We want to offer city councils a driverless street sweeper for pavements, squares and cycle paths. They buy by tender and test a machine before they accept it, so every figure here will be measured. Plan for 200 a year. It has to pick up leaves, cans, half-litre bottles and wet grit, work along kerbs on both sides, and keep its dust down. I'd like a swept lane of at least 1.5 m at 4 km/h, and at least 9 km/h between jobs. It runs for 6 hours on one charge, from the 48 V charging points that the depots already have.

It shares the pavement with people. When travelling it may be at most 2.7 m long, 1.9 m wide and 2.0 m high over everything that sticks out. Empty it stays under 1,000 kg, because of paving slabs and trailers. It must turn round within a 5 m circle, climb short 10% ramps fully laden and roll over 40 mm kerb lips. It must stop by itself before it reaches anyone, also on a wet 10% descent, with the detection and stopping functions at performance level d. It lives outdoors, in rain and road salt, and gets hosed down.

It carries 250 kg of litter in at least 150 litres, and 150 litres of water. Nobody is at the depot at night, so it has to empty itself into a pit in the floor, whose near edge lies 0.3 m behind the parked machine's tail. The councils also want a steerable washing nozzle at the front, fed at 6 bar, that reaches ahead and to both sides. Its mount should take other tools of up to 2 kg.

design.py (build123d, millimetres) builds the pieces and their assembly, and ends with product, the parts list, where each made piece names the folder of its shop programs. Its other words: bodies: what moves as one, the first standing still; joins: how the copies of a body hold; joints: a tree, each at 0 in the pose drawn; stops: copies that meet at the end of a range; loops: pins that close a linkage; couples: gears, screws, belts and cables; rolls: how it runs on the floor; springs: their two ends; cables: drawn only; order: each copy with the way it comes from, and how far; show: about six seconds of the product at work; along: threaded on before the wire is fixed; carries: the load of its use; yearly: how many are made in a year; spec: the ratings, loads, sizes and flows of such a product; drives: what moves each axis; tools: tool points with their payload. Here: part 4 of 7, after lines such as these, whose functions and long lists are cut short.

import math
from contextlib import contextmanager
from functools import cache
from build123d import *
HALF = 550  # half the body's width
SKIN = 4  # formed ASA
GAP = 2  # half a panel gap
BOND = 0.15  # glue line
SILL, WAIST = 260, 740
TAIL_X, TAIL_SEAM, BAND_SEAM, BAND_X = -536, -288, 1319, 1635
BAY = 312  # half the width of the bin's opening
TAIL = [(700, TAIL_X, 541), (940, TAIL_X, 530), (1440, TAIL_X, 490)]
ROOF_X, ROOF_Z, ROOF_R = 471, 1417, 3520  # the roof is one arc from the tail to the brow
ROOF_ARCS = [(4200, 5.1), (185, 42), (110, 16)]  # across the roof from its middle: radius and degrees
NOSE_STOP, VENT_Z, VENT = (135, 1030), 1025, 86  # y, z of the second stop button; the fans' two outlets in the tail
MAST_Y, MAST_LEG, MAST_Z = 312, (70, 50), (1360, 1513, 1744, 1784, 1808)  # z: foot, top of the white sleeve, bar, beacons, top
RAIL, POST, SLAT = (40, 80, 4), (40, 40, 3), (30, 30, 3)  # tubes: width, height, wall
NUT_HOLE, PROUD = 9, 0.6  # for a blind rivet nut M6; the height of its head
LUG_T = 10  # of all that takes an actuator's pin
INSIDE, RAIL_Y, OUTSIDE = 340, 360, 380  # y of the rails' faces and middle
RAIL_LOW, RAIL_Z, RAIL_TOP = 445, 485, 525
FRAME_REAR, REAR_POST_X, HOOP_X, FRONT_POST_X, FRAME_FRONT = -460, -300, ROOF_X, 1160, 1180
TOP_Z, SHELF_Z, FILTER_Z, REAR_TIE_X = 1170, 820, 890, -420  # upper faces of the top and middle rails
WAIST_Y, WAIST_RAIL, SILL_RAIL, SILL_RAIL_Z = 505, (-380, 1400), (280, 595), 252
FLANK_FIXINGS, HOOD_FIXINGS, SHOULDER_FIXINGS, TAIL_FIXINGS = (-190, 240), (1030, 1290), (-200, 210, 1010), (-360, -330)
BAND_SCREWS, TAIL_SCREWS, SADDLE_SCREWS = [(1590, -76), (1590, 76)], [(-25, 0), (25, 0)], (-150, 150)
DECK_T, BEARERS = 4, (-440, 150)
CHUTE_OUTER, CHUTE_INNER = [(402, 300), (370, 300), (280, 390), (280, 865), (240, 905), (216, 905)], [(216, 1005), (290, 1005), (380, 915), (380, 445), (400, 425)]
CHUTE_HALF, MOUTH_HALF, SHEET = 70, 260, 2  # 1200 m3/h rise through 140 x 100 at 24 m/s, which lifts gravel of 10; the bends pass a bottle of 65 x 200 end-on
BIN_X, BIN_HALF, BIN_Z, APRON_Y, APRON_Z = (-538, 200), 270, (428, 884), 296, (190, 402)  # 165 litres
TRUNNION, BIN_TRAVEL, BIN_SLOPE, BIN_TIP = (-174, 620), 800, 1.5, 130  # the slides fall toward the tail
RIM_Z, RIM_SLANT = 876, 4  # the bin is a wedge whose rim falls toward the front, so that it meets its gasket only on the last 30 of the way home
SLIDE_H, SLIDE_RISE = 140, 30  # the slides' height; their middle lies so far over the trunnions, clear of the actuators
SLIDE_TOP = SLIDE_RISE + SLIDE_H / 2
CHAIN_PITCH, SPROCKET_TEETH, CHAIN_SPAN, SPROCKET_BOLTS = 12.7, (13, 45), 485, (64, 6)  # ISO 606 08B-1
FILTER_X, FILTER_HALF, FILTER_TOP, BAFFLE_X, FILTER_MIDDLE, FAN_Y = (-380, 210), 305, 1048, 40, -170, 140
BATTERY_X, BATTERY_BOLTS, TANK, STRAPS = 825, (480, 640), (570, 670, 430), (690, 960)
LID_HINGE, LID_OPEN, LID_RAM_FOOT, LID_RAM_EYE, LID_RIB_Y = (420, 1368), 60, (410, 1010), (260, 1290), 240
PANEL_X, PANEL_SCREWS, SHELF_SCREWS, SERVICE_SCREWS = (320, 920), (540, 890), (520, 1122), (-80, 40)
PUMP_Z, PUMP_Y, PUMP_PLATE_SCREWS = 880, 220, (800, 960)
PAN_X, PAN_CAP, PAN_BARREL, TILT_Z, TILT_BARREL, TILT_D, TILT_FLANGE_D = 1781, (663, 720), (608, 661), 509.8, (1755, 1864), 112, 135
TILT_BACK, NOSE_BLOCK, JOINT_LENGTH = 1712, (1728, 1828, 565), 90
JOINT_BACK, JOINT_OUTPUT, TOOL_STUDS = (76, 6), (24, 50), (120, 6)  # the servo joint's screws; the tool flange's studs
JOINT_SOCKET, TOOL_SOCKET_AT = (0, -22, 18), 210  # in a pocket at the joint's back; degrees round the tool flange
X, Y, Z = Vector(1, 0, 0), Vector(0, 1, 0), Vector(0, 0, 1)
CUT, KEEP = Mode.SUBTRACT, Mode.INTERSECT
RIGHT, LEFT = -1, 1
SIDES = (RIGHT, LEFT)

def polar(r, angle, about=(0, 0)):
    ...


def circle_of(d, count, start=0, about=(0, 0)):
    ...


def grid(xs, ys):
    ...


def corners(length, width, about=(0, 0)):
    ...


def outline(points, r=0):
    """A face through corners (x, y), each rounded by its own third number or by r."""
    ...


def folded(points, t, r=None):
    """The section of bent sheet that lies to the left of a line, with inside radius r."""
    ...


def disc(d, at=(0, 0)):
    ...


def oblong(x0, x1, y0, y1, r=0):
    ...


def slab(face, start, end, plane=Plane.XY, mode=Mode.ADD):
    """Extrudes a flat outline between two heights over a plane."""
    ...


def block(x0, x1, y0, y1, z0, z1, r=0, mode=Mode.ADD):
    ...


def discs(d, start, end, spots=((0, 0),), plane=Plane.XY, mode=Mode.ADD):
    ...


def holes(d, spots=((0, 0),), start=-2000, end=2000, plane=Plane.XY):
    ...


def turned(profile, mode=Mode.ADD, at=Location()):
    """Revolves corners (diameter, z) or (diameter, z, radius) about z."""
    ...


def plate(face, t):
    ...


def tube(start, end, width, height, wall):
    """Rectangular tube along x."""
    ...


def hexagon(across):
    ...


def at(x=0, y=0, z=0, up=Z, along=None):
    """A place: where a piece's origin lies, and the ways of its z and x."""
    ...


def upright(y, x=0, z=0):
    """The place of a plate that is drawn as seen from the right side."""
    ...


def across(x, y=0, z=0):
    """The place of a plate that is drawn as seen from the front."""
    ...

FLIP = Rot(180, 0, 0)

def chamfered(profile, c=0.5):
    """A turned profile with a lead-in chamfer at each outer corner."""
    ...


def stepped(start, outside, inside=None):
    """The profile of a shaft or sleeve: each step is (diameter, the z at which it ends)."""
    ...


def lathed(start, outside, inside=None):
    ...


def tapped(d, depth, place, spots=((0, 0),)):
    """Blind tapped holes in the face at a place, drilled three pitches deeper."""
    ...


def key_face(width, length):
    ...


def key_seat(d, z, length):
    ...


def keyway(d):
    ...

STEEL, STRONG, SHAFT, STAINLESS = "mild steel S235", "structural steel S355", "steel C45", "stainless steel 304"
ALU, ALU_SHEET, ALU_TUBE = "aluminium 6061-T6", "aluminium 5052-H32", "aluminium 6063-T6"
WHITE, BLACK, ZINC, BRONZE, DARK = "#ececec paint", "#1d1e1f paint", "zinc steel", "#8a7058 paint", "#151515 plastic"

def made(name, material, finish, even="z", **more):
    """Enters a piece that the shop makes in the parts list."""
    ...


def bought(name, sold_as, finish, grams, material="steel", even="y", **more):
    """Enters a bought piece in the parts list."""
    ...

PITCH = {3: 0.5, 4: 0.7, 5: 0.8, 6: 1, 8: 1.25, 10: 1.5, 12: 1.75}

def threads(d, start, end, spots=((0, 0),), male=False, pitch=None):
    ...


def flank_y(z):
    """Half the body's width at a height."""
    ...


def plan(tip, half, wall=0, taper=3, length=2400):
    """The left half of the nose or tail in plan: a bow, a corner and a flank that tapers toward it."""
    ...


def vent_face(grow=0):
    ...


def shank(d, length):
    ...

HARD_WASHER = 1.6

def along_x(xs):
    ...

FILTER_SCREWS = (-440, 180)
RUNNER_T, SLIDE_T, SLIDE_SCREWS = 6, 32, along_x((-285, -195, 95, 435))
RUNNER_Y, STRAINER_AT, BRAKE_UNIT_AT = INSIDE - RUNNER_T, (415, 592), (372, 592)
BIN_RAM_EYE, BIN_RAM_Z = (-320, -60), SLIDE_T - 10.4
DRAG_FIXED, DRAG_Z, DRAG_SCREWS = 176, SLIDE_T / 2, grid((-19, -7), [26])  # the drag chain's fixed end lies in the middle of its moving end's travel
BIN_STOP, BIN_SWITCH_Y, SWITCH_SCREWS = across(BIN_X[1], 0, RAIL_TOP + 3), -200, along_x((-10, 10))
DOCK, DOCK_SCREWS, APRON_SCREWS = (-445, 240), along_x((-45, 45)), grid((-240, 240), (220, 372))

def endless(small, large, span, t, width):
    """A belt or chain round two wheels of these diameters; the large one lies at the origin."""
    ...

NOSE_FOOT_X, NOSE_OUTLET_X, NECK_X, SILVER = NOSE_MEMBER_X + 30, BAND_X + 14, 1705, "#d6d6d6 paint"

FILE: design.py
@made("Pan cover", "PA12", SILVER)
def make_pan_cover():
    with BuildPart() as p:
        turned([(0, 10), (118, 4, 2), (118, 0), (104, 0), (104, 2.5), (0, 8)])
        turned([(12, 8.5), (19.8, 8.5), (19.8, -3.5), (21.2, -4.2), (21.2, -4.7), (19.2, -7.5), (16.5, -7.5)])  # four snap fingers, ramped so that it can be prised off
        with Locations((0, 0, -4)), PolarLocations(0, 2, angular_range=180):
            Box(24, 3, 20, mode=CUT)
    return p.part


JOINT = "hollow servo joint 24 V 40 W, 90 round, 100:1 strain wave reducer with brake, absolute encoder, driver and output seal, IP67"


@bought("Servo joint", JOINT, DARK, 1250, "aluminium", threads=threads(5, 0, 10, circle_of(*JOINT_BACK)))
def make_servo_joint():
    with BuildPart() as p:
        lathed(0, [(90, JOINT_LENGTH)], [(20, JOINT_LENGTH - 16), (70.1, JOINT_LENGTH)])
        block(-12, 12, -50, JOINT_SOCKET[1], 0, 40, mode=CUT)
        tapped(5, 10, FLIP, circle_of(*JOINT_BACK))
    return p.part


@bought("Servo joint output", JOINT, "bright steel", 300, threads=threads(5, JOINT_LENGTH + 5, JOINT_LENGTH - 7, corners(*JOINT_OUTPUT)))
def make_servo_joint_output():
    with BuildPart() as p:
        lathed(JOINT_LENGTH - 15.9, [(70, JOINT_LENGTH + 5)], [(20, JOINT_LENGTH + 5)])
        tapped(5, 12, Pos(0, 0, JOINT_LENGTH + 5), corners(*JOINT_OUTPUT))
    return p.part


@made("Pan barrel", ALU, "aluminium")
def make_pan_barrel():
    with BuildPart() as p:
        low, top = PAN_BARREL
        lip = PAN_CAP[0] + 9  # it stands up inside the housing's skirt, and keeps splash out
        lathed(low, [(112, top - 20), (106, top), (102, lip)], [(20, PAN_CAP[1] - 13 - JOINT_LENGTH), (96, lip)])
        holes(5.5, corners(*JOINT_OUTPUT))
        holes(5.5, corners(30, 84))  # drains, beside the nose block
    return p.part


BLOCK_SCREWS = along_x((0, 34))  # from the pan axis
TIE_SCREWS = grid((-34, 0, 34), (-30, 30))  # along the block's lower edges, for the ties of hose and cable


@made("Nose block", ALU, "aluminium")
def make_nose_block():
    with BuildPart() as p:
        x0, x1, low = NOSE_BLOCK
        block(x0 - PAN_X, x1 - PAN_X, -35, 35, low, PAN_BARREL[0])
        holes(5.5, corners(*JOINT_OUTPUT))
        tapped(6, 14, Pos(0, 0, low) * FLIP, BLOCK_SCREWS)
        tapped(4, 10, Pos(0, 0, low) * FLIP, TIE_SCREWS)
    return p.part


TILT_BORE, TILT_FLAT, RIM_SOCKET = 102, NOSE_BLOCK[2] - TILT_Z, 4.5
TILT_INLET = upright(0.5 - TILT_FLAT, 0, TILT_BACK + 13 + JOINT_SOCKET[2])  # the plug goes straight in to the joint's socket, on the left side
CAP_SCREWS = [Rot(0, 0, angle) * across(TILT_D / 2, 0, TILT_BARREL[0] + 9) for angle in (-50, -130)]  # on the left side


@made("Tilt barrel", ALU, "aluminium")
def make_tilt_barrel():
    with BuildPart() as p:
        rear, front = TILT_BARREL
        lathed(rear, [(TILT_D, front)], [(TILT_BORE, front)])
        block(TILT_FLAT, TILT_D, -30, 30, rear, front, mode=CUT)
        spots = [(0, PAN_X + x) for x, _ in BLOCK_SCREWS]
        holes(6.6, spots, 0, plane=Plane.YZ)
        holes(12, spots, end=0, plane=Plane.YZ)  # for the driver, and as drains
        for place in CAP_SCREWS:
            holes(5.5, start=-20, plane=Plane(place))
    return p.part


@made("Tilt cap", ALU, "#1a1a1a anodised aluminium")
def make_tilt_cap():
    with BuildPart() as p:
        end = TILT_BARREL[0] + 18
        neck = 2 * TILT_FLAT - 1
        rest = stepped(TILT_BACK, [(TILT_FLANGE_D, TILT_BACK + 14), (neck, TILT_BARREL[0]), (TILT_BORE + 0.06, end)], [(20, TILT_BACK + 13), (92, end)])[3:]
        flare = [(TILT_FLANGE_D - 3, TILT_BACK), (TILT_FLANGE_D, TILT_BACK + 1.5), (TILT_FLANGE_D, TILT_BACK + 10), (TILT_FLANGE_D - 6, TILT_BACK + 13), (neck, TILT_BACK + 15.5)]
        turned(chamfered(flare + rest))
        for k in range(18):
            turned([(0, -5 - 0.3 * RIM_SOCKET), (RIM_SOCKET, -5), (RIM_SOCKET, 1), (0, 1)], CUT, Rot(0, 0, 20 * k + 10) * across(TILT_FLANGE_D / 2, 0, TILT_BACK + 6))  # sockets round the rim, for a hook spanner
        for place in CAP_SCREWS:
            holes(5, start=-20, plane=Plane(place))
        holes(18, start=-20, plane=Plane(TILT_INLET))
        holes(5.5, circle_of(*JOINT_BACK))
    return p.part


TILT_OUTPUT, TILT_FACE = TILT_BACK + 18 + JOINT_LENGTH, TILT_BARREL[1] + 9
TOOL_SOCKET = Rot(0, 0, TOOL_SOCKET_AT) * across(TILT_FLANGE_D / 2, 0, TILT_FACE - 4)


@made("Tool flange", ALU, "aluminium")
def make_tool_flange():
    with BuildPart() as p:
        lathed(TILT_OUTPUT, [(70, TILT_FACE - 8), (TILT_FLANGE_D, TILT_FACE)])
        holes(5.5, corners(*JOINT_OUTPUT))
        holes(6, circle_of(*TOOL_STUDS))
        tapped(4, 8, TOOL_SOCKET)
        holes(8.5)
        holes(10, start=TILT_FACE - 14)
        holes(10, end=TILT_OUTPUT + 14)
    return p.part


@bought("Water swivel", "swivelling push-in fitting M10 for tube 6, with O-ring, 10 bar, stainless", "stainless steel", 18, "stainless steel", threads=threads(10, 0, -10, male=True))
def make_water_swivel():
    with BuildPart() as p:
        turned(stepped(-10, [(10, 0), (14, 22)], [(4, 8), (6, 22)]))
    return p.part


@bought("Tool stud", "hexagon standoff M6 x 15, male-female, stainless", "stainless steel", 9, "stainless steel", threads=threads(6, 0, -7, male=True))
def make_tool_stud():
    with BuildPart() as p:
        shank(6, 7)
        slab(hexagon(10), 0, 15)
        holes(4.9, start=5)
    return p.part


@bought("Tool socket", "cable socket 24 V for a tool's valve, 8 round, on a stud M4, IP67", "stainless steel", 6, "stainless steel", threads=threads(4, 0, -6, male=True))
def make_tool_socket():
    with BuildPart() as p:
        shank(4, 6)
        lathed(0, [(8, 14)])
    return p.part


@bought("Lance", "spray lance 130 with elbow, anti-drip valve and fan nozzle, M10 with O-ring, 3 l/min at 6 bar", "stainless steel", 110, "stainless steel", threads=threads(10, 0, -10, male=True))
def make_lance():
    with BuildPart() as p:
        turned(stepped(-10, [(10, 0), (18, 15)]))
        turned(stepped(0, [(10, 112), (13, 130)]), at=at(0, 0, 8, -Y))
        holes(4.4, end=11)
        holes(3.6, [(0, 8)], 0, plane=Plane.XZ)
    return p.part


# ---------------------------------------------------------------- Bin, filter and fans
BIN_RIM, BIN_COVER_SCREWS, PAD_W, TRUNNION_D = 18, grid((-240, 240), (470, 840)), 100, 40
LUG_BOLTS, BRACKET_BOLTS, TIP_MOTOR_BOLTS = along_x((-315, -265)), along_x((390, 428, 466)), corners(70, 50, (CHAIN_SPAN, 114))
CHAIN_Z, SPROCKET_T, TIP_MOTOR_FOOT = 52, 7.2, 50  # in the slide's frame: the chain's middle; the face that the gear motor hangs from
TIP_KEY = (20, CHAIN_Z + 9, 20)
# The slides carry the laden bin on the road too, and are sized for its shocks; their middle rails and balls aren't drawn
SLIDE = f"heavy-duty telescopic ball slide {SLIDE_H} x {SLIDE_T} x {BIN_TRAVEL}, solid steel, full extension, with wipers and end stops, 1000 kg a pair"
SLIDE_ROWS = (-SLIDE_RISE, SLIDE_RISE)  # two rows of threads, so that one slide serves both sides
TRUNNION_THREADS, CARRIAGE_THREADS = grid([0], SLIDE_ROWS), grid([x for x, _ in LUG_BOLTS + BRACKET_BOLTS], SLIDE_ROWS)


@bought("Slide outer rail", SLIDE, ZINC, 8500, threads=threads(8, 0, 11, SLIDE_SCREWS))
def make_slide_outer_rail():
    with BuildPart() as p:
        ends, half = (-326, 474), SLIDE_H / 2
        block(*ends, -half, half, 0, 24)
        block(*ends, 8 - half, half - 8, 11, 20, mode=CUT)
        block(*ends, 16 - half, half - 16, 20, 24, mode=CUT)
        holes(8, SLIDE_SCREWS)
    return p.part


@bought("Slide inner rail", SLIDE, ZINC, 10900, threads=threads(12, SLIDE_T, 11.1, TRUNNION_THREADS) + threads(8, SLIDE_T, 11.1, CARRIAGE_THREADS))
def make_slide_inner_rail():
    with BuildPart() as p:
        half = SLIDE_H / 2 - 0.1
        block(-330, 490, 8 - half, half - 8, 11.1, 19.9)
        block(-330, 490, 16 - half, half - 16, 19.9, SLIDE_T, 4)
        holes(12, TRUNNION_THREADS)
        holes(8, CARRIAGE_THREADS)
    return p.part


@made("Carriage lug", STRONG, ZINC)
def make_carriage_lug():
    with BuildPart() as p:
        (x, y), front = BIN_RAM_EYE, LUG_BOLTS[1][0] + 15
        plate(outline([(x - 14, 20, 4), (x - 14, y - 14, 12), (x + 16, y - 14, 12), (x + 16, -38, 8), (front, -20, 4), (front, 20, 4)]), LUG_T)
        holes(9, LUG_BOLTS)
        holes(8, [BIN_RAM_EYE])
    return p.part


RIM_PLACE = Pos(BIN_X[0], 0, RIM_Z) * Rot(0, RIM_SLANT, 0)  # on the bin's rim: x runs forward and down from its back
RIM_FALL = math.tan(math.radians(RIM_SLANT))


def on_rim(x, under=0):
    return x, RIM_Z - (x - BIN_X[0]) * RIM_FALL - under


@made("Trunnion pad", STAINLESS, BLACK)
def make_trunnion_pad():
    """Reaches from the tub's floor to its rim, and leads the trunnion's moments into both."""
    with BuildPart() as p:
        plate(oblong(-PAD_W / 2, PAD_W / 2, BIN_Z[0] + 6 - TRUNNION[1], on_rim(TRUNNION[0] + PAD_W / 2, 6)[1] - TRUNNION[1], 10), 8)
        holes(TRUNNION_D + 0.3)
    return p.part


SPROCKET_SEAT = RUNNER_Y - CHAIN_Z - SPROCKET_T / 2
HUB_ENDS = (RUNNER_Y - SLIDE_T - 57, RUNNER_Y - SLIDE_T - 3)  # on a shoulder of 60 it floats 2 each way, for the frame's scatter


@made("Trunnion hub", STAINLESS, BLACK, "y")
def make_trunnion_hub():
    with BuildPart() as p:
        lathed(HUB_ENDS[0], [(TRUNNION_D, BIN_HALF), (84, SPROCKET_SEAT), (TRUNNION_D, HUB_ENDS[1])], [(18, HUB_ENDS[1])])
        holes(8, circle_of(*SPROCKET_BOLTS))
    return p.part


# The trunnions lie under the centre of a full bin and over that of a half-full one: either, when level, turns it with 110 N m at most, which the worm holds.
TIP_MOTOR = "worm gear motor 24 V 3 A, 50 N m at 5 rpm, self-locking, absolute position output (PWM), IP67, shaft 20"
TIP_MOTOR_THREADS = [{"male": False, "d": 8, "pitch": PITCH[8], "from": [x, TIP_MOTOR_FOOT, z], "to": [x, TIP_MOTOR_FOOT - 16, z]} for x, z in TIP_MOTOR_BOLTS]


@bought("Tip motor", TIP_MOTOR, DARK, 4300, "aluminium", threads=TIP_MOTOR_THREADS)
def make_tip_motor():
    with BuildPart() as p:
        block(CHAIN_SPAN - 50, CHAIN_SPAN + 50, -70, TIP_MOTOR_FOOT, 79, 149, 6)
        discs(58, CHAIN_SPAN + 50, CHAIN_SPAN + 165, [(-40, 114)], Plane.YZ)  # motor
        tapped(8, 16, at(0, TIP_MOTOR_FOOT, 0, Y, X), [(x, -z) for x, z in TIP_MOTOR_BOLTS])
        holes(25.05, [(CHAIN_SPAN, 0)], end=135)
    return p.part


@bought("Tip motor shaft", TIP_MOTOR, "bright steel", 300, threads=threads(8, CHAIN_Z - 3, CHAIN_Z + 15))
def make_tip_motor_shaft():
    with BuildPart() as p:
        lathed(CHAIN_Z - 3, [(20, CHAIN_Z + 24), (25, 134.9)])
        key_seat(*TIP_KEY)
        tapped(8, 18, Pos(0, 0, CHAIN_Z - 3) * FLIP)
    return p.part


# The drag chain leads both of the tip motor's cables from the runner to the carriage, and they are tied to the comb at each end.
# It is drawn with the bin home and 1 short of the bracket that its last link snaps onto; its loop rolls back by half the travel
DRAG_INSIDE, DRAG_OUTSIDE, DRAG_R, DRAG_PITCH = (15, 15), (19, 24), 38, 26  # height, width; radius to the links' middle
DRAG_MOVING, DRAG_LOOP, DRAG_MIDDLE, DRAG_WALL = BIN_TRAVEL / 2, BIN_TRAVEL / 2 + DRAG_PITCH, DRAG_OUTSIDE[0] / 2, (DRAG_OUTSIDE[0] - DRAG_INSIDE[0]) / 2
DRAG_HIGH = 2 * (DRAG_R + DRAG_MIDDLE)
DRAG_END, DRAG_FLANGE = Pos(DRAG_MOVING, 0, DRAG_HIGH) * FLIP, upright(DRAG_OUTSIDE[1] / 2)


@made("Tip motor bracket", STEEL, ZINC)
def make_tip_motor_bracket():
    with BuildPart() as p:
        start, end, shelf = BRACKET_BOLTS[0][0] - 15, CHAIN_SPAN + 52, TIP_MOTOR_FOOT + 6
        slab(folded([(-20, SLIDE_T), (shelf, SLIDE_T), (shelf, 152)], 6), start, end, Plane.YZ)
        block(start - 10, CHAIN_SPAN - 52, 20, 100, 0, 200, mode=CUT)
        front, top = DRAG_FIXED + DRAG_MOVING, SLIDE_TOP + DRAG_HIGH
        arm = [(end, 0), (end, 10, 3), (front + 4, 10, 10), (front + 4, top, 6), (end + 8, top, 6), (end + 8, 34, 3), (end, 34, 3), (end, 40), (end - 6, 40), (end - 6, 0)]  # up to the drag chain's moving end
        slab(outline(arm), SLIDE_T, SLIDE_T + 6)
        holes(4, [(front + x, top - y) for x, y in DRAG_SCREWS])
        holes(9, BRACKET_BOLTS)
        for spot in TIP_MOTOR_BOLTS:
            slab(Pos(*spot) * key_face(9, 15), -100, 0, Plane.XZ, CUT)  # the motor slides to tension the chain
    return p.part


def drag_band(height, width, mode=Mode.ADD):
    low, front, top = DRAG_MIDDLE - height / 2, DRAG_LOOP + DRAG_R + height / 2, DRAG_MIDDLE + 2 * DRAG_R + height / 2
    slab(folded([(0, low), (front, low), (front, top), (DRAG_MOVING + 1, top)], height, DRAG_R - height / 2), -width / 2, width / 2, Plane.XZ, mode)


def drag_bracket():
    (height, width), inside = DRAG_OUTSIDE, DRAG_INSIDE[1]
    block(-DRAG_PITCH, 0, -width / 2, width / 2, 0, height)
    block(-DRAG_PITCH, 0, -inside / 2, inside / 2, DRAG_WALL, height, mode=CUT)
    block(-DRAG_PITCH, 0, width / 2, DRAG_Z, 0, 32)  # side flange
    with Locations((-DRAG_PITCH - 6, 0, DRAG_WALL / 2)), GridLocations(1, 8, 1, 2):
        Box(12, 5, DRAG_WALL)  # comb
    holes(4.5, DRAG_SCREWS, plane=Plane.XZ)


@bought("Drag chain", f"drag chain 15 x 15 inside, R{DRAG_R}, travel {BIN_TRAVEL}, 22 links, with its fixed end bracket and strain relief comb", DARK, 140, "PA6-GF30")
def make_drag_chain():
    with BuildPart() as p:
        drag_band(*DRAG_OUTSIDE)
        drag_band(*DRAG_INSIDE, CUT)
        with Locations([(DRAG_PITCH * (k + 0.5), 0) for k in range(int(DRAG_LOOP / DRAG_PITCH))]):
            Box(14, DRAG_INSIDE[1], 2 * DRAG_OUTSIDE[0], mode=CUT)  # between the links' cross bars
        drag_bracket()
    return p.part


@bought("Cable clamp bracket", "moving end bracket 15 x 15 with side flange and strain relief comb, for links of 26", DARK, 12, "PA6-GF30")
def make_cable_clamp_bracket():
    with BuildPart() as p:
        drag_bracket()
    return p.part


def sprocket_d(teeth):
    """Over the roots of the teeth, where the rollers of 8.5 lie."""
    return CHAIN_PITCH / math.sin(math.pi / teeth) - 8.5


# The sprockets are drawn without their teeth and the chain as a band
@bought("Motor sprocket", "sprocket 08B-1, 13 teeth, bore 20, keyway, stainless", "stainless steel", 220, "stainless steel")
def make_motor_sprocket():
    with BuildPart() as p:
        turned(stepped(CHAIN_Z - SPROCKET_T / 2, [(sprocket_d(SPROCKET_TEETH[0]), CHAIN_Z + SPROCKET_T / 2), (37, CHAIN_Z + 24)], [(20.02, CHAIN_Z + 24)]))
        keyway(20)
    return p.part


@bought("Bin sprocket", "plate sprocket 08B-1, 45 teeth, bore 40, six holes on 64, stainless", "stainless steel", 1300, "stainless steel")
def make_bin_sprocket():
    with BuildPart() as p:
        discs(sprocket_d(SPROCKET_TEETH[1]), 0, SPROCKET_T)
        holes(TRUNNION_D + 0.1)
        holes(9, circle_of(*SPROCKET_BOLTS))
    return p.part


@bought("Tip chain", "roller chain 08B-1, 106 links, stainless, breaks at 12 kN", "stainless steel", 930, "stainless steel", "z")
def make_tip_chain():
    with BuildPart() as p:
        endless(*map(sprocket_d, SPROCKET_TEETH), CHAIN_SPAN, 8.5, 17)
    return p.part


@bought("Bin switch", "inductive safety switch 12 V, range 12, two outputs, PL d, IP69K", "yellow plastic", 90, "PBT-GF30")
def make_bin_switch():
    with BuildPart() as p:
        block(-18, 18, -12, 56, 0, 4, 4)
        block(-18, 18, 12, 56, 0, 14, 4)
        discs(30, -4, 0, [(0, 38)])  # it senses the bin's front wall
        holes(4.5, SWITCH_SCREWS)
    return p.part


@made("Bin tub", STAINLESS, BLACK)
def make_bin_tub():
    with BuildPart() as p:
        low, top = BIN_Z
        slab(folded([(-BIN_HALF, top), (-BIN_HALF, low), (BIN_HALF, low), (BIN_HALF, top)], SHEET), *BIN_X, Plane.YZ)
        bend, length = 2 * SHEET, (BIN_X[1] - BIN_X[0]) * math.hypot(1, RIM_FALL)
        slab(oblong(-20, length + 20, -INSIDE, INSIDE), -bend, 100, Plane(RIM_PLACE), CUT)
        for side in SIDES:
            rim = [(side * BIN_HALF, -bend), (side * BIN_HALF, 0), (side * (BIN_HALF - BIN_RIM), 0)]
            slab(folded(rim[::side], SHEET), 0, length, Plane(RIM_PLACE * across(bend * RIM_FALL)))
        holes(TRUNNION_D + 0.5, [TRUNNION], plane=Plane.XZ)
    return p.part


def bin_end(line):
    """An end wall, whose folded rim lies flush between the rims of the tub."""
    plate(folded(line, SHEET), 2 * (BIN_HALF - SHEET))
    slab(oblong(BIN_Z[0] + SHEET, 2000, SHEET - BIN_HALF, BIN_HALF - SHEET, SHEET), *BIN_X, Plane.YZ, KEEP)
    for side in SIDES:
        slab(oblong(-20, 2000, side * (BIN_HALF - BIN_RIM), side * BIN_HALF), -5, 20, Plane(upright(0).inverse() * RIM_PLACE), CUT)


@made("Bin front", STAINLESS, BLACK)
def make_bin_front():
    with BuildPart() as p:
        x = BIN_X[1] - 4
        bin_end([(x, BIN_Z[0]), on_rim(x), on_rim(x - BIN_RIM)])
    return p.part


@made("Bin back", STAINLESS, BLACK)
def make_bin_back():
    with BuildPart() as p:
        x = BIN_X[0]
        bin_end([on_rim(x + 64, 2.5), on_rim(x + 52), on_rim(x), (x, BIN_Z[0])])  # the rim's edge is turned down as a lead-in for the gasket
        holes(5.5, [(z, y) for y, z in BIN_COVER_SCREWS], plane=Plane.YZ)
    return p.part


def tail_cover(low, top, spots):
    """Bright sheet with turned edges; it shuts the bay beside the tub, where the slides and the chain run."""
    x, y = BIN_X[0] - SHEET, BAY - 4
    slab(folded([(x + 12, y), (x, y), (x, -y), (x + 12, -y)], SHEET), low, top)
    holes(5.5, spots, plane=Plane.YZ)


@made("Bin cover", STAINLESS, "stainless steel")
def make_bin_cover():
    with BuildPart() as p:
        tail_cover(APRON_Z[1] + 2 * GAP, BIN_Z[1], BIN_COVER_SCREWS)
    return p.part


@made("Apron cover", STAINLESS, "stainless steel")
def make_apron_cover():
    with BuildPart() as p:
        tail_cover(*APRON_Z, APRON_SCREWS)
    return p.part


FILTER_MOUTH, FILTER_OPENING, FAN_PLATE_SCREWS, FAN_SCREWS = (364, 524), (310, 470), corners(390, 280), (236, 3, 60)


FLOOR_Z, FLOOR_REAR = FILTER_Z + PROUD, -502
FLOOR_TOP, FAN_PLATE_T, SHAKER_LEAD = FLOOR_Z + 4, 5, (170, 0)


def about_filter(length, width, r):
    return Pos(FILTER_MIDDLE, 0) * oblong(-length / 2, length / 2, -width / 2, width / 2, r)


@made("Filter floor", STAINLESS, "stainless steel")
def make_filter_floor():
    with BuildPart() as p:
        side = [(FILTER_X[1] + 4, INSIDE - 2, 5), (FRAME_REAR, INSIDE - 2, 5), (FLOOR_REAR, BIN_HALF + 8, 5)]
        plate(outline(side + [(x, -y, r) for x, y, r in side[::-1]]), 4)
        slab(about_filter(*FILTER_OPENING, 10), -9, 9, mode=CUT)
        block(BAFFLE_X + 12, BIN_X[1] - 22, 20 - BIN_HALF, BIN_HALF - 20, -9, 9, 10, CUT)  # litter falls through
        holes(6.6, grid(FILTER_SCREWS, (15 - INSIDE, INSIDE - 15)))
    return p.part


SEAT_LENGTH, SEAT_REAR = 700, 10
SEAT_PLACE = Pos(FLOOR_REAR, 0, FLOOR_Z) * Rot(0, RIM_SLANT, 0) * Pos(0, 0, -SEAT_REAR)  # on the gasket seat's underside
BULB_W, BULB_H, BULB_WALL = 12, 10, 1.2  # the rim presses it in by 2.9


def about_gasket(grow):
    """The outline that lies so far outside the gasket's crest."""
    inset = SHEET + BIN_RIM / 2 - grow
    return oblong(inset, SEAT_LENGTH - inset, inset - BIN_HALF, BIN_HALF - inset, 12 + grow)


@made("Gasket seat", STAINLESS, "stainless steel")
def make_gasket_seat():
    """A wedge-shaped pan with an open floor, which carries the gasket parallel to the bin's rim; its corners and its seam to the filter floor are TIG welded tight."""
    with BuildPart() as p:
        length, half, bend, front = SEAT_LENGTH, BIN_HALF, 2 * SHEET, SEAT_REAR + (SEAT_LENGTH - SHEET) * RIM_FALL
        relief, gap = bend + 0.5, SHEET + 0.3
        slab(folded([(-half, SEAT_REAR), (-half, 0), (half, 0), (half, SEAT_REAR)], SHEET), relief, length - relief, Plane.YZ)
        slab(folded([(0, SEAT_REAR), (0, 0), (length, 0), (length, front)], SHEET), relief - half, half - relief, Plane.XZ)
        cheek = outline([(gap, bend), (length - gap, bend), *((x, SEAT_REAR + x * RIM_FALL) for x in (length - gap, gap))])
        for y in (-half, half - SHEET):
            slab(cheek, y, y + SHEET, Plane.XZ)
        for x, top in ((0, SEAT_REAR), (length - SHEET, front)):
            block(x, x + SHEET, gap - half, half - gap, bend, top)
        slab(about_gasket(-8), -9, 9, mode=CUT)
    return p.part


def bulb(wall=0):
    half = BULB_W / 2 - wall
    ring = Solid.extrude(Pos(0, 0, -wall) * (about_gasket(half) - about_gasket(-half)).face(), Z * (2 * wall - BULB_H))
    return ring.fillet(half - 0.5, ring.edges().group_by(Axis.Z)[0])


@bought("Bin gasket", f"hollow EPDM bulb seal, D profile {BULB_W} x {BULB_H}, PTFE slip coat, 100 N/m at 30%, on acrylic foam tape, 2370 long with vulcanised corners", "black rubber", 115, "rubber EPDM")
def make_bin_gasket():
    with BuildPart() as p:
        add(bulb())
        add(bulb(BULB_WALL), mode=CUT)
    return p.part


@made("Filter hood", STAINLESS, "stainless steel")
def make_filter_hood():
    with BuildPart() as p:
        slab(folded([(FILTER_HALF, FLOOR_TOP), (FILTER_HALF, FILTER_TOP), (-FILTER_HALF, FILTER_TOP), (-FILTER_HALF, FLOOR_TOP)], SHEET), *FILTER_X, Plane.YZ)
        slab(about_filter(*(size + 14 for size in FILTER_MOUTH), 17), 0, 2000, mode=CUT)  # with the flange, a rebate for the gasket
        holes(5.5, [(FILTER_MIDDLE + x, y) for x, y in FAN_PLATE_SCREWS])
    return p.part


@made("Filter flange", STAINLESS, "stainless steel")
def make_filter_flange():
    with BuildPart() as p:
        plate(about_filter(410, 584, 10), 5)
        slab(about_filter(*FILTER_MOUTH, 10), -9, 9, mode=CUT)
        holes(5, [(FILTER_MIDDLE + x, y) for x, y in FAN_PLATE_SCREWS])
    return p.part


@made("Fan plate gasket", "foam", "black foam")
def make_fan_plate_gasket():
    with BuildPart() as p:
        plate(about_filter(*(size + 13 for size in FILTER_MOUTH), 16.5), 3)
        slab(about_filter(*FILTER_MOUTH, 10), -9, 9, mode=CUT)
    return p.part


@made("Filter wall", STAINLESS, "stainless steel")
def make_filter_wall():
    with BuildPart() as p:
        plate(oblong(SHEET - FILTER_HALF, FILTER_HALF - SHEET, FLOOR_TOP, FILTER_TOP - SHEET, SHEET), SHEET)
    return p.part


def chute_mouth(grow):
    return oblong(-CHUTE_HALF - grow, CHUTE_HALF + grow, CHUTE_OUTER[-1][1] - grow, CHUTE_INNER[0][1] + grow, 4)


@made("Inlet wall", STAINLESS, "stainless steel")
def make_inlet_wall():
    with BuildPart() as p:
        add(make_filter_wall())
        slab(chute_mouth(-4), -9, 9, mode=CUT)
    return p.part


@made("Chute gasket", "foam", "black foam")
def make_chute_gasket():
    with BuildPart() as p:
        plate(chute_mouth(9), 12)
        slab(chute_mouth(-4), -9, 9, mode=CUT)
    return p.part


SHAKER_SCREWS, FILTER_H = along_x((-40, 40)), 80


# To change it, the lid is raised, both ducts are pulled off, and the fan plate is unplugged and lifted off its four thumb screws;
# the filter then lifts out by its handles, with the shaker on it.
@bought("Filter", "pleated polyester panel filter 355 x 515 x 80, 5 m2, in a steel frame with its own seal, a shaker bar and two handles", "#d8d0b0 plastic", 4200, "PET", threads=threads(5, FILTER_H, FILTER_H - 10, SHAKER_SCREWS))
def make_filter():
    with BuildPart() as p:
        a, b = (size / 2 for size in FILTER_OPENING)
        block(-a - 22, a + 22, -b - 22, b + 22, 0, 3, 10)
        block(-a - 3, a + 3, -b - 3, b + 3, 0, FILTER_H, 4)
        with GridLocations(1, 28, 1, 16), Locations((0, 0, 0)):
            Box(2 * a, 14, 400, mode=CUT)  # pleats
        top = FILTER_TOP - FLOOR_TOP  # the fan plate bears on the handles, and presses the seal onto the floor
        for y in (-224, 224):
            slab(folded([(a - 10, FILTER_H), (a - 10, top), (10 - a, top), (10 - a, FILTER_H)], 4), y - 6, y + 6, Plane.XZ)
        slab((oblong(1 - a, a - 1, 1 - b, b - 1, 10) - oblong(3 - a, a - 3, 3 - b, b - 3, 8)).face(), -3, 1)  # a lip locates it in the floor's opening
        holes(5, SHAKER_SCREWS, FILTER_H - 10)
    return p.part


@bought("Filter shaker", "vibration motor 24 V 40 W", DARK, 900, "aluminium")
def make_filter_shaker():
    with BuildPart() as p:
        block(-48, 48, -20, 20, 0, 5, 5)
        discs(52, -55, 55, [(0, 28)], Plane.XZ)
        holes(5.5, SHAKER_SCREWS)
    return p.part


@bought("Thumb screw", "captive knurled thumb screw M5 x 12, DIN 464, stainless", "stainless steel", 14, "stainless steel", threads=threads(5, 0, -12, male=True))
def make_thumb_screw():
    with BuildPart() as p:
        shank(5, 12)
        turned(stepped(0, [(10, 7.5), (20, 11.5)]))
    return p.part


def fan_place(side):
    return Pos(0, side * FAN_Y)


@made("Fan plate", ALU_SHEET, "aluminium")
def make_fan_plate():
    with BuildPart() as p:
        plate(oblong(-207, 207, -292, 292, 12), FAN_PLATE_T)
        for side in SIDES:
            holes(110, plane=Plane(fan_place(side)))
            holes(5, circle_of(*FAN_SCREWS), plane=Plane(fan_place(side)))
        holes(5.5, FAN_PLATE_SCREWS)
        holes(12, [SHAKER_LEAD])
    return p.part


FAN = "centrifugal fan with brushless motor 48 V 500 W and driver, CAN, 600 m3/h at 1.5 kPa"
FAN_OUTLET = (14, 109, 4, 70)  # y from, to, z from, to


@bought("Fan scroll", FAN, "aluminium", 3300, "aluminium")
def make_fan_scroll():
    with BuildPart() as p:
        discs(252, 0, 4)
        discs(220, 4, 84)
        block(-150, 0, *FAN_OUTLET)
        discs(96, 84, 150)  # motor
        holes(214, start=7, end=81)
        block(-147, 0, 17, 105, 7, 67, mode=CUT)
        with Locations((-149, 61, 37)), GridLocations(1, 9.5, 1, 9):
            Box(6, 8, 60, mode=CUT)  # finger guard
        holes(110, end=8)
        holes(14.05, end=130)
        holes(5.5, circle_of(*FAN_SCREWS), end=4)
        holes(14, circle_of(*FAN_SCREWS), 4)
    return p.part


@bought("Fan impeller", FAN, "aluminium", 700, "aluminium")
def make_fan_impeller():
    with BuildPart() as p:
        turned(stepped(72, [(190, 75), (30, 80.9), (14, 129.9)]))
        with PolarLocations(72, 9), Locations((0, 0, 42)):
            Box(46, 2, 62, rotation=(0, 0, 35))
    return p.part


@bought("Exhaust duct", "flexible rubber bellows duct 100 x 240 with push-on cuffs", "black rubber", 160, "rubber EPDM", "z")
def make_exhaust_duct():
    """From a fan's outlet to its vent in the tail; its cuff is stretched over the outlet and pulls off by hand, and it is drawn without its folds"""
    with BuildPart() as p:
        (y0, y1, z0, z1), low = FAN_OUTLET, Pos(0, VENT_Z - FILTER_TOP - FAN_PLATE_T)
        for grow, mode in ((2, Mode.ADD), (0, CUT)):
            inlet, outlet = oblong(y0 - grow, y1 + grow, z0 - grow, z1 + grow, grow + 0.3), low * vent_face(grow + 2.2)
            loft([Plane.YZ.offset(x) * face for x, face in ((-135, inlet), (-205, inlet), (-335, outlet), (-352, outlet))], ruled=True, mode=mode)
    return p.part


@bought("Tail vent", "louvre vent 104 x 104 with a spigot of 85, bond-on", DARK, 60, "ASA", "x")
def make_tail_vent():
    with BuildPart() as p:
        slab(vent_face(9), BOND, 2)
        slab(vent_face(-0.5), -22, 1)
        slab(vent_face(-2.5), -22, 2, mode=CUT)
        with GridLocations(1, 10, 1, 7), Locations((0, 0, -3)):
            Box(VENT - 5, 1.5, 10)
    return p.part


# ---------------------------------------------------------------- Battery and water
BATTERY_Z = (RAIL_TOP + DECK_T, 770)


@bought("Battery", "lithium iron phosphate battery 51.2 V 280 Ah in a steel case, with fuse, protection board, thermistor and CAN", "#30343a paint", 130000)
def make_battery():
    with BuildPart() as p:
        low, top = BATTERY_Z
        block(-285, 285, -300, 300, low, top, 12)
        block(-265, 265, -335, 335, low, low + 6, 8)
        discs(26, -322, -300, grid((-240, -200), [top - 60]), Plane.XZ)  # poles
        holes(9, corners(*BATTERY_BOLTS))
    return p.part


@made("Shelf", STEEL, BLACK)
def make_shelf():
    with BuildPart() as p:
        plate(oblong(HOOP_X + 30, FRONT_POST_X - 26, 2 - OUTSIDE, OUTSIDE - 2, 8), 4)
        holes(6.6, grid(SHELF_SCREWS, (-RAIL_Y, RAIL_Y)))
        slab(Pos(BATTERY_X, 0) * Pos(*TANK_OUTLET) * oblong(-52, 28, -28, 28, 20), -9, 9, mode=CUT)
    return p.part


CHOCK_GAP, PAD_T = 7, 10  # the pads take up the scatter of the moulded tank


def chock(t):
    slab(outline([(-150, 0), (150, 0), (150, 70, 8), (24, 70, 8), (24, 32, 20), (-24, 32, 20), (-24, 70, 8), (-150, 70, 8)]), 0, t)


@made("Tank chock", STEEL, BLACK)
def make_tank_chock():
    with BuildPart() as p:
        chock(4)
    return p.part


@made("Tank pad", "foam", "black foam")
def make_tank_pad():
    with BuildPart() as p:
        chock(PAD_T)
    return p.part


@made("Shelf joist", STEEL, BLACK)
def make_shelf_joist():
    with BuildPart() as p:
        tube(6 - INSIDE, INSIDE - 6, *SLAT)
    return p.part


TANK_WALL, TANK_Z = 6, SHELF_Z + PROUD + 4
TANK_INLET, TANK_HATCH, HAND_HOLE = (240, 380), (0, 300), 100  # y, z in the rear wall, which is reached through the lid
TANK_VENT, TANK_PROBE, TANK_OUTLET = (220, -150), (0, -150), (-225, -250)  # the outlet lies in the floor, and the tank drains through the strainer's cock


@cache
def tank_body(wall=0):
    length, width, height = TANK
    with BuildPart() as body:
        block(wall - length / 2, length / 2 - wall, wall - width / 2, width / 2 - wall, wall, height - wall)
        fillet(body.edges(), 30 - wall)
    return body.part


@made("Water tank", "HDPE", "#e8e8e0 plastic")
def make_water_tank():
    with BuildPart() as p:
        add(tank_body())
        add(tank_body(TANK_WALL), mode=CUT)
        holes(25, [TANK_INLET], end=0, plane=Plane.YZ)
        holes(HAND_HOLE, [TANK_HATCH], end=0, plane=Plane.YZ)
        holes(25, [TANK_OUTLET], end=TANK[2] / 2)
        holes(25, [TANK_VENT, TANK_PROBE], TANK[2] / 2)
    return p.part

@bought("Tank fitting", "barbed push-in tank grommet 25 with hose tail", "black rubber", 20, "rubber EPDM")
def make_tank_fitting():
    with BuildPart() as p:
        turned([(24, -12), (28, -7), *stepped(-7, [(25, 0), (34, 5), (19, 24)], [(13, 24)])[:-1], (13, -12)])
    return p.part


@bought("Tank elbow", "barbed push-in tank grommet 25, flush inside, with an elbow hose tail", "black rubber", 25, "rubber EPDM")
def make_tank_elbow():
    with BuildPart() as p:
        turned([(0, -8), (25, -8), (28, -6.5), *stepped(-6.5, [(25, 0), (34, 4), (22, 27)])[:-1]])
        discs(16, -40, 0, [(0, 16)], Plane.YZ)
        holes(13, end=23)
        holes(11, [(0, 16)], end=0, plane=Plane.YZ)
    return p.part


@bought("Tank hatch", "expanding rubber plug for a hand hole of 100, with its tightening knob", "black rubber", 200, "rubber EPDM")
def make_tank_hatch():
    with BuildPart() as p:
        turned(stepped(-16, [(HAND_HOLE + 4, -7), (HAND_HOLE, 0), (HAND_HOLE + 20, 5), (44, 22)]))
    return p.part


@bought("Level probe", "capacitive water level probe 12 V, 13 x 420", "stainless steel", 180, "stainless steel")
def make_level_probe():
    with BuildPart() as p:
        lathed(-420, [(13, 0), (26, 14)])
    return p.part


@made("Tank strap", STAINLESS, "stainless steel")
def make_tank_strap():
    with BuildPart() as p:
        foot, a, top = TOP_Z + PROUD, TANK[1] / 2 + 4, TANK_Z + TANK[2]
        plate(folded([(-OUTSIDE, foot), (-a, foot), (-a, top), (a, top), (a, foot), (OUTSIDE, foot)], SHEET), 40)
        holes(6.6, along_x((-RAIL_Y, RAIL_Y)), plane=Plane.XZ)
    return p.part


PUMP_SCREWS, STRAINER_SCREWS, VALVE_Y, HORN_Y = corners(60, 90), [(0, -40), (0, 40)], 84, 348


@made("Pump plate", ALU_SHEET, "aluminium")
def make_pump_plate():
    with BuildPart() as p:
        plate(oblong(-OUTSIDE, OUTSIDE, PUMP_Z - 100, PUMP_Z + 100, 8), 6)
        holes(6.6, grid((-RAIL_Y, RAIL_Y), PUMP_PLATE_SCREWS))
        holes(5, [(side * middle + y, PUMP_Z + z) for side in SIDES for middle, spots in ((PUMP_Y, PUMP_SCREWS), (VALVE_Y, STRAINER_SCREWS)) for y, z in spots])
        holes(5, STRAINER_SCREWS, plane=Plane((HORN_Y, PUMP_Z)))
    return p.part


@bought("Mist pump", "diaphragm pump 24 V 30 W, 3 l/min at 3 bar, with pressure switch", DARK, 1500, "PP")
@bought("Wash pump", "diaphragm pump 24 V 90 W, 3 l/min at 7.5 bar, with pressure switch", DARK, 2300, "PP")
def make_pump():
    with BuildPart() as p:
        block(-40, 40, -54, 54, 0, 6, 8)
        turned(stepped(-90, [(76, -30), (68, 90)]), at=across(0, 0, 39))
        discs(16, 39, 92, [(-75, 0), (-45, 0)])  # inlet, outlet
        holes(5.5, PUMP_SCREWS)
    return p.part


@bought("Strainer", "water strainer 80 mesh, with hose tails and a drain cock in its bowl", "#3060a0 plastic", 140, "PP")
def make_strainer():
    with BuildPart() as p:
        block(-16, 16, -48, 48, 0, 6, 8)
        discs(52, 6, 60)
        discs(14, 60, 76)  # drain cock
        block(-14, 14, -3, 3, 76, 84, 2)
        holes(5.5, STRAINER_SCREWS)
    return p.part


@bought("Head junction", "sealed distribution box, 24 V and CAN in, two hybrid sockets M12 out, IP67", DARK, 120, "PA6")
def make_head_junction():
    with BuildPart() as p:
        block(-16, 16, -48, 48, 0, 6, 8)
        block(-20, 20, -30, 30, 6, 26, 4)
        discs(14, 26, 34, corners(20, 32))
        holes(5.5, STRAINER_SCREWS)
    return p.part


@bought("Horn", "warning horn and speaker 12 V 20 W with amplifier, 100 dB, CAN, IP67", DARK, 280, "ABS")
def make_horn():
    with BuildPart() as p:
        block(-16, 16, -48, 48, 0, 6, 8)
        turned([(0, 6), (52, 6), (52, 30), (64, 62), (60, 62), (24, 32), (0, 32)])
        holes(5.5, STRAINER_SCREWS)
    return p.part


@bought("Water valve", "direct-acting water solenoid valve 24 V 10 W, closed at rest, one inlet and two outlets", DARK, 260, "PP")
def make_water_valve():
    with BuildPart() as p:
        block(-16, 16, -48, 48, 0, 6, 8)
        block(-22, 22, -22, 22, 6, 44, 6)
        discs(32, 44, 70)  # coil
        holes(5.5, STRAINER_SCREWS, end=6)
    return p.part


# ---------------------------------------------------------------- Electrics
UNITS, SOCKET_H = {}, 6  # length, width, height and number of sockets of what is screwed to the two panels


def unit_screws(name):
    length, width = UNITS[name][:2]
    return corners(length + 14, width - 20) if width > 100 else along_x((-length / 2 - 7, length / 2 + 7))


def unit_sockets(name):
    length, width, _, count = UNITS[name]
    return [((k + 0.5) * length / count - length / 2, width / 2 - 11) for k in range(count)]


def unit(name, sold_as, finish, grams, *size):
    UNITS[name] = size
    return bought(name, sold_as, finish, grams, "aluminium", "x")


def cased(name, fins=0):
    """A sealed case with mounting ears, keyed sockets along its lower edge, and cooling fins."""
    length, width, height, _ = UNITS[name]
    block(-length / 2 - 14, length / 2 + 14, -width / 2, width / 2, 0, 3, 4)
    block(-length / 2, length / 2, -width / 2, width / 2, 0, height, 4)
    with Locations([(*spot, height) for spot in unit_sockets(name)]):
        Box(17, 16, 2 * SOCKET_H)
    if fins:
        with GridLocations(length / (fins + 1), 1, fins, 1), Locations((0, -24, height)):
            Box(length / (fins + 1) - 4, width, 24, mode=CUT)
    holes(4.5, unit_screws(name))


@unit("Traction inverter", "motor controller 48 V 250 A peak, encoder input, brake output, safe torque off, safe speed output, CAN, IP67", "aluminium", 2600, 170, 130, 60, 7)
def make_traction_inverter():
    with BuildPart() as p:
        cased("Traction inverter", 9)
    return p.part


@unit("Motor driver", "brushless motor driver 48 V 40 A peak, Hall inputs, CAN, IP67", "#1a1a1a anodised aluminium", 520, 110, 70, 40, 3)
def make_motor_driver():
    with BuildPart() as p:
        cased("Motor driver", 7)
    return p.part


@unit("Converter 24 V", "DC-DC converter 48 V to 24 V 30 A, short-circuit proof, IP67", "aluminium", 1100, 130, 76, 44, 2)
def make_converter_24_v():
    with BuildPart() as p:
        cased("Converter 24 V", 8)
    return p.part


@unit("Converter 12 V", "DC-DC converter 48 V to 12 V 30 A, short-circuit proof, IP67", "aluminium", 800, 100, 76, 40, 2)
def make_converter_12_v():
    with BuildPart() as p:
        cased("Converter 12 V", 6)
    return p.part


@unit("Contactor", "sealed contactor 48 V 250 A, coil 12 V, with mirror contact", DARK, 430, 66, 56, 64, 3)
def make_contactor():
    with BuildPart() as p:
        cased("Contactor")
    return p.part


@unit("Precharge unit", "precharge controller 58 V with a resistor 33 ohm 50 W and voltage sensing: passes its 12 V on to a contactor's coil at 95% of the battery's voltage, IP67", "aluminium", 200, 80, 40, 36, 4)
def make_precharge_unit():
    with BuildPart() as p:
        cased("Precharge unit")
    return p.part


@unit("Branch fuse box", "sealed fuse box 32 V with return bar: six fuses 3 to 10 A", DARK, 240, 150, 44, 36, 7)
def make_branch_fuse_box():
    with BuildPart() as p:
        cased("Branch fuse box")
    return p.part


@unit("Brake unit", "electro-hydraulic brake unit 12 V 10 A, two circuits, CAN, with an accumulator that applies them without current, IP69K", "aluminium", 2100, 110, 104, 52, 5)
def make_brake_unit():
    with BuildPart() as p:
        cased("Brake unit")
    return p.part


@unit("Fuse box", "fuse box 58 V with return bar: main fuse 200 A, 15 A for the controls, two charging inputs with fuses 60 A and blocking diodes, gasketed lid, IP67", DARK, 650, 170, 70, 44, 7)
def make_fuse_box():
    with BuildPart() as p:
        cased("Fuse box")
    return p.part


@unit("Drive fuse box", "fuse box 58 V with return bar: seven fuses 15 to 50 A, gasketed lid, IP67", DARK, 560, 190, 70, 44, 9)
def make_drive_fuse_box():
    with BuildPart() as p:
        cased("Drive fuse box")
    return p.part


@unit("Computer", "fanless driving computer 12 V 60 W, twelve camera inputs, Ethernet, two CAN buses, IP67", "#1a1a1a anodised aluminium", 3400, 210, 150, 66, 9)
def make_computer():
    with BuildPart() as p:
        cased("Computer", 14)
    return p.part


@unit("Network unit", "Ethernet switch with mobile modem, two-antenna RTK receiver and inertial unit, 12 V 15 W, IP67", "aluminium", 900, 150, 90, 40, 7)
def make_network_unit():
    with BuildPart() as p:
        cased("Network unit")
    return p.part


@unit("Safety relay", "configurable two-channel safety relay 12 V with monitored manual reset, speed-switched radar fields, a separate traction enable and contactor feedback, IP67", "yellow plastic", 560, 228, 46, 60, 12)
def make_safety_relay():
    with BuildPart() as p:
        cased("Safety relay")
    return p.part


POWER_UNITS = [("Traction inverter", 470, 1070), ("Contactor", 466, 920), ("Contactor", 370, 920), ("Fuse box", 615, 920), ("Drive fuse box", 440, 846), ("Converter 24 V", 665, 1075), ("Converter 12 V", 825, 1075),
               ("Motor driver", 820, 965), ("Motor driver", 790, 850), ("Motor driver", 640, 826), ("Precharge unit", 420, 977), ("Branch fuse box", 660, 1000), ("Branch fuse box", 785, 1141)]
CONTROL_UNITS = [("Computer", 470, 1062), ("Network unit", 440, 900), ("Safety relay", 598, 830)]
BOARD, BOARD_T, BOARD_SCREWS, STANDOFF = (120, 80), 1.6, corners(110, 70), 10
BOARDS = [("Controller board", 675, 1080), ("Actuator board", 825, 1080), ("Actuator board", 675, 960), ("Actuator board", 825, 960), ("Actuator board", 800, 840)]
BOARD_SUPPLY, BOARD_BUS, BOARD_INPUTS = (-52, -4), (53, 18), (-42, 33)
(*BRIDGE_PLUGS, ONE_WAY_PLUG), LAMP_PLUGS = [(-35 + 23 * k, -32) for k in range(4)], [(-42 + 15.5 * k, -32) for k in range(6)]
BRAKE_LIGHTS, LOCKS, RIGHT_TURN, LEFT_TURN, CHARGE_LIGHTS, RUNNING_LIGHTS = LAMP_PLUGS
CASE, CASE_FLOOR, CASE_EARS, CASE_SCREWS = (140, 100, 40), 8, [(0, -55), (0, 55)], corners(132, 92)
PANEL_T = 6


def electrical_panel(units):
    plate(oblong(*PANEL_X, SHELF_Z - POST[1], TOP_Z, 8), PANEL_T)
    holes(6.6, grid(PANEL_SCREWS, (SHELF_Z - 20, TOP_Z - 20)))
    holes(4, [(x + a, z + b) for name, x, z in units for a, b in unit_screws(name)])


@made("Power panel", ALU_SHEET, "aluminium")
def make_power_panel():
    with BuildPart() as p:
        electrical_panel(POWER_UNITS)
    return p.part


@made("Control panel", ALU_SHEET, "aluminium")
def make_control_panel():
    with BuildPart() as p:
        electrical_panel(CONTROL_UNITS)
        holes(4, [(x + a, z + b) for _, x, z in BOARDS for a, b in CASE_EARS])
    return p.part


BOARD_CASE = "die-cast enclosure 140 x 100 x 43, IP67, with a gasketed lid that carries sealed sockets on pigtails"


@bought("Board case", BOARD_CASE, "aluminium", 330, "aluminium", threads=threads(3, CASE_FLOOR, 1, BOARD_SCREWS) + threads(3, CASE[2], CASE[2] - 10, CASE_SCREWS))
def make_board_case():
    with BuildPart() as p:
        a, b, top = CASE[0] / 2, CASE[1] / 2, CASE[2]
        block(-12, 12, -b - 9.5, b + 9.5, 0, 3, 4)
        block(-a, a, -b, b, 0, top, 4)
        block(4 - a, a - 4, 4 - b, b - 4, CASE_FLOOR, top, 12, CUT)
        holes(3, BOARD_SCREWS, 1)
        holes(3, CASE_SCREWS, top - 10)
        holes(4.5, CASE_EARS)
    return p.part


@bought("Board lid", BOARD_CASE, "aluminium", 160, "aluminium")
def make_board_lid():
    with BuildPart() as p:
        block(-CASE[0] / 2, CASE[0] / 2, -CASE[1] / 2, CASE[1] / 2, 0, 3, 4)
        block(-50, 44, -40, -24, 3, 3 + SOCKET_H, 3)
        discs(16, 3, 3 + SOCKET_H, [BOARD_SUPPLY, BOARD_BUS, BOARD_INPUTS])
        holes(3.4, CASE_SCREWS)
    return p.part


@bought("Standoff", "hexagon standoff M3 x 10, male-female, 5.5 across flats, brass", "brass", 2, "brass", threads=threads(3, 0, -6, male=True) + threads(3, STANDOFF, STANDOFF - 6))
def make_standoff():
    with BuildPart() as p:
        shank(3, 6)
        slab(hexagon(5.5), 0, STANDOFF)
        holes(3, start=STANDOFF - 6)
    return p.part


def bare_board():
    block(-BOARD[0] / 2, BOARD[0] / 2, -BOARD[1] / 2, BOARD[1] / 2, 0, BOARD_T)
    holes(3.2, BOARD_SCREWS)


@made("Controller board", "FR4", "green plastic")
def make_controller_board():
    with BuildPart() as p:
        bare_board()
    return p.part


@made("Actuator board", "FR4", "green plastic")
def make_actuator_board():
    with BuildPart() as p:
        bare_board()
    return p.part


SERVICE_Y, SERVICE_PORTS, PORT_SCREWS, SERVICE_SWITCH = 450, [(-58, 1122), (18, 1122)], along_x((-26, 26)), (-20, 1084)


@made("Service bracket", STEEL, BLACK)
def make_service_bracket():
    with BuildPart() as p:
        middle = sum(SERVICE_SCREWS) / 2
        plate(folded([(INSIDE + 4, TOP_Z + PROUD), (SERVICE_Y - 4, TOP_Z + PROUD), (SERVICE_Y - 4, 1062)], 4), 160)
        holes(22.3, [(SERVICE_SWITCH[1], SERVICE_SWITCH[0] - middle)], plane=Plane.YZ)
        holes(6.6, [(RAIL_Y, x - middle) for x in SERVICE_SCREWS], plane=Plane.XZ)
        for x, z in SERVICE_PORTS:
            holes(36, [(z, x - middle)], plane=Plane.YZ)
            holes(4, [(z, x + a - middle) for a, _ in PORT_SCREWS], plane=Plane.YZ)
    return p.part


def port(behind, d, height):
    block(-33, 33, -22, 22, 0, 3, 10)
    turned(stepped(-behind, [(35.6, 0), (d, height)]))
    holes(4.5, PORT_SCREWS)


@bought("Charge socket", "charge socket 60 V 50 A with pilot contacts, IP67", "#e07818 plastic", 110, "PA6")
def make_charge_socket():
    with BuildPart() as p:
        port(30, 40, 24)
        holes(8, along_x((-9, 9)), 8)
    return p.part


@bought("Isolator", "battery isolator switch 60 V 250 A", "red plastic", 220, "PA6")
def make_isolator():
    with BuildPart() as p:
        port(40, 36, 12)
        block(-5, 5, -20, 20, 12, 32, 4)
    return p.part


def panel_switch():
    turned(stepped(-44, [(20, -13), (22, 0), (29.5, 11)]))


@bought("Key switch", "key switch 22 mm, off - drive - service, 2 NO, IP67", "chrome", 70, "zinc", threads=threads(22, -13, -0.5, male=True, pitch=1.5))
def make_key_switch():
    with BuildPart() as p:
        panel_switch()
        block(-1, 1, -5, 5, 3, 11, mode=CUT)
    return p.part


@bought("Reset button", "flush push button 22 mm, blue, 1 NO, IP67", "#2858c0 plastic", 40, "PA6", threads=threads(22, -13, -0.5, male=True, pitch=1.5))
def make_reset_button():
    with BuildPart() as p:
        panel_switch()
        discs(22, 11, 13)
    return p.part


@bought("Water filler", "hose coupling 1/2 inch with non-return valve, cap and hose tail 19", "#3060a0 plastic", 70, "PP")
def make_water_filler():
    with BuildPart() as p:
        port(30, 42, 26)
    return p.part


@bought("Level gauge", "water level gauge 12 V, 40 round, with low-water contact", DARK, 60, "PC")
def make_level_gauge():
    with BuildPart() as p:
        port(24, 42, 8)
    return p.part


# ---------------------------------------------------------------- What carries the panels: bonded to them with polyurethane, screwed to the frame
def panel_bracket(reach, lean, height, width=40, t=3):
    """Its foot lies on the frame, with the screw at the origin."""
    plate(folded([(-14, 0), (reach, 0), (reach - lean, height)], t), width)


BRACKET_REACH = HALF - SKIN - BOND - WAIST_Y
MOUNT_HOLE, MOUNT_FOOT, MOUNT_H = 16, 2, 8  # the rubber gives 2 each way, for the frame's scatter and the long panels' growth in the sun


@bought("Panel mount", "rubber mounting grommet for a hole of 16 in a wall of 3, with a flanged steel sleeve 6.4 x 8", "black rubber", 6, "rubber EPDM")
def make_panel_mount():
    with BuildPart() as p:
        turned(stepped(0, [(20, MOUNT_FOOT), (MOUNT_HOLE, MOUNT_FOOT + 3), (22, MOUNT_H)], [(6.4, MOUNT_H)]))
    return p.part


WIDE_WASHER = 2


@bought("Wide washer", "thick washer 5.3 x 15 x 2, DIN 7349, captive on its screw", ZINC, 2.4)
def make_wide_washer():
    with BuildPart() as p:
        discs(15, 0, WIDE_WASHER)
        holes(5.3)
    return p.part


@made("Lower bracket", STEEL, ZINC)
def make_lower_bracket():
    with BuildPart() as p:
        panel_bracket(BRACKET_REACH, 0, 50)
        holes(MOUNT_HOLE, plane=Plane.XZ)
    return p.part


def crown_bracket(y, z, height):
    panel_bracket(flank_y(z) - SKIN - 0.1 - y, flank_y(z) - flank_y(z + height), height, t=5)
    holes(5, plane=Plane.XZ)


@made("Waist bracket", STEEL, ZINC)
def make_waist_bracket():
    with BuildPart() as p:
        crown_bracket(WAIST_Y, WAIST, 50)
    return p.part


@made("Shoulder bracket", STEEL, ZINC)
def make_shoulder_bracket():
    with BuildPart() as p:
        crown_bracket(RAIL_Y, TOP_Z, 45)
    return p.part


@made("Tail bracket", STEEL, ZINC)
def make_tail_bracket():
    with BuildPart() as p:
        panel_bracket(REAR_TIE_X - TAIL_X - SKIN - BOND, 0, 38, 80)
        holes(6.6, [(0, y) for y, _ in TAIL_SCREWS], plane=Plane.XZ)
    return p.part


@made("Tail rib", "ASA", DARK)
def make_tail_rib():
    with BuildPart() as p:
        (z0, _, y0), (z1, _, y1) = TAIL[:2]
        half = y0 + (y1 - y0) * (WAIST + PROUD + 8 - z0) / (z1 - z0)
        plate((plan(TAIL_X, half, SKIN + 0.02) & oblong(-520, -314, 400, 600)).face(), 8)
        block(-420, -300, 380, 470, -9, 9, 10, CUT)
        holes(6.6, grid(TAIL_FIXINGS, [WAIST_Y]))
    return p.part


@made("Saddle rib", "ASA", DARK)
def make_saddle_rib():
    with BuildPart() as p:
        radius = ROOF_ARCS[0][0]
        plate((disc(2 * (radius - SKIN - 0.16), (0, ROOF_Z - radius)) & oblong(-210, 210, MAST_Z[0] - 34, ROOF_Z, 4)).face(), 12)
        holes(6.6, grid(SADDLE_SCREWS, [MAST_Z[0] - 20]))
    return p.part


LID_PIN_Y = LID_RIB_Y + LUG_T / 2 + HARD_WASHER
TAPE_T = 3  # it shears by the 0.9 that the lid grows past each end of a rib


def under_lid(start, end):
    """A band that follows the lid's inside, between two depths."""
    r, centre = ROOF_R - SKIN - 0.05 - (LID_RIB_Y + LUG_T / 2) ** 2 / (2 * ROOF_ARCS[0][0]), (ROOF_X, ROOF_Z - ROOF_R)
    plate(((disc(2 * (r - start), centre) - disc(2 * (r - end), centre)) & oblong(-440, 320, 1000, 1500)).face(), LUG_T)


@bought("Lid tape", "structural acrylic foam tape 10 x 3, 770 long", "black rubber", 18, "rubber", "z")
def make_lid_tape():
    with BuildPart() as p:
        under_lid(0, TAPE_T)
    return p.part


@made("Lid rib", ALU, "aluminium")
def make_lid_rib():
    with BuildPart() as p:
        under_lid(TAPE_T, TAPE_T + 40)
        plate(((disc(260, LID_HINGE) - disc(176, LID_HINGE)) & outline([LID_HINGE, polar(300, 168, LID_HINGE), polar(300, 236, LID_HINGE)])).face(), LUG_T)
        for (x, z), angle, length in ((LID_HINGE, 236, 130), (LID_RAM_EYE, 26, 66)):
            plate(Pos(x, z) * Rot(0, 0, angle) * outline([(-15, -14, 13), (length, -17), (length, 17), (-15, 14, 13)]), LUG_T)
        holes(12, [LID_HINGE])
        holes(8, [LID_RAM_EYE])
    return p.part


# ---------------------------------------------------------------- Fitting: each copy gets its place, body, joins and step in the order
AT, BODIES, JOINS, ORDER = {}, {"frame": []}, [], []
JOINTS, LOOPS, STOPS, COUPLES, SPRINGS, DRIVES = [], [], [], [], [], []
BENCH = {"frame": Location(), "side": LEFT, "paired": False, "body": "frame", "steps": ORDER}
HAND = {LEFT: "left", RIGHT: "right"}
HERE = Location()


@contextmanager
def bench(**settings):
    """Places are given in a frame and for the left side; on the right they are mirrored."""
    before = dict(BENCH)
    BENCH.update(settings)
    yield
    BENCH.update(before)


def point(*spot):
    p = (BENCH["frame"] * Pos(*spot)).position
    return [round(c, 3) + 0.0 for c in (p.X, p.Y * BENCH["side"], p.Z)]


def heading(way):
    v = (BENCH["frame"] * Pos(Vector(way).normalized())).position - BENCH["frame"].position
    return [round(c, 14) + 0.0 for c in (v.X, v.Y * BENCH["side"], v.Z)]


def out_of(place):
    return Plane(place).z_dir


def join(copy, **kinds):
    JOINS.extend([copy, other, kind] for kind, others in kinds.items() for other in ([others] if isinstance(others, str) else others))
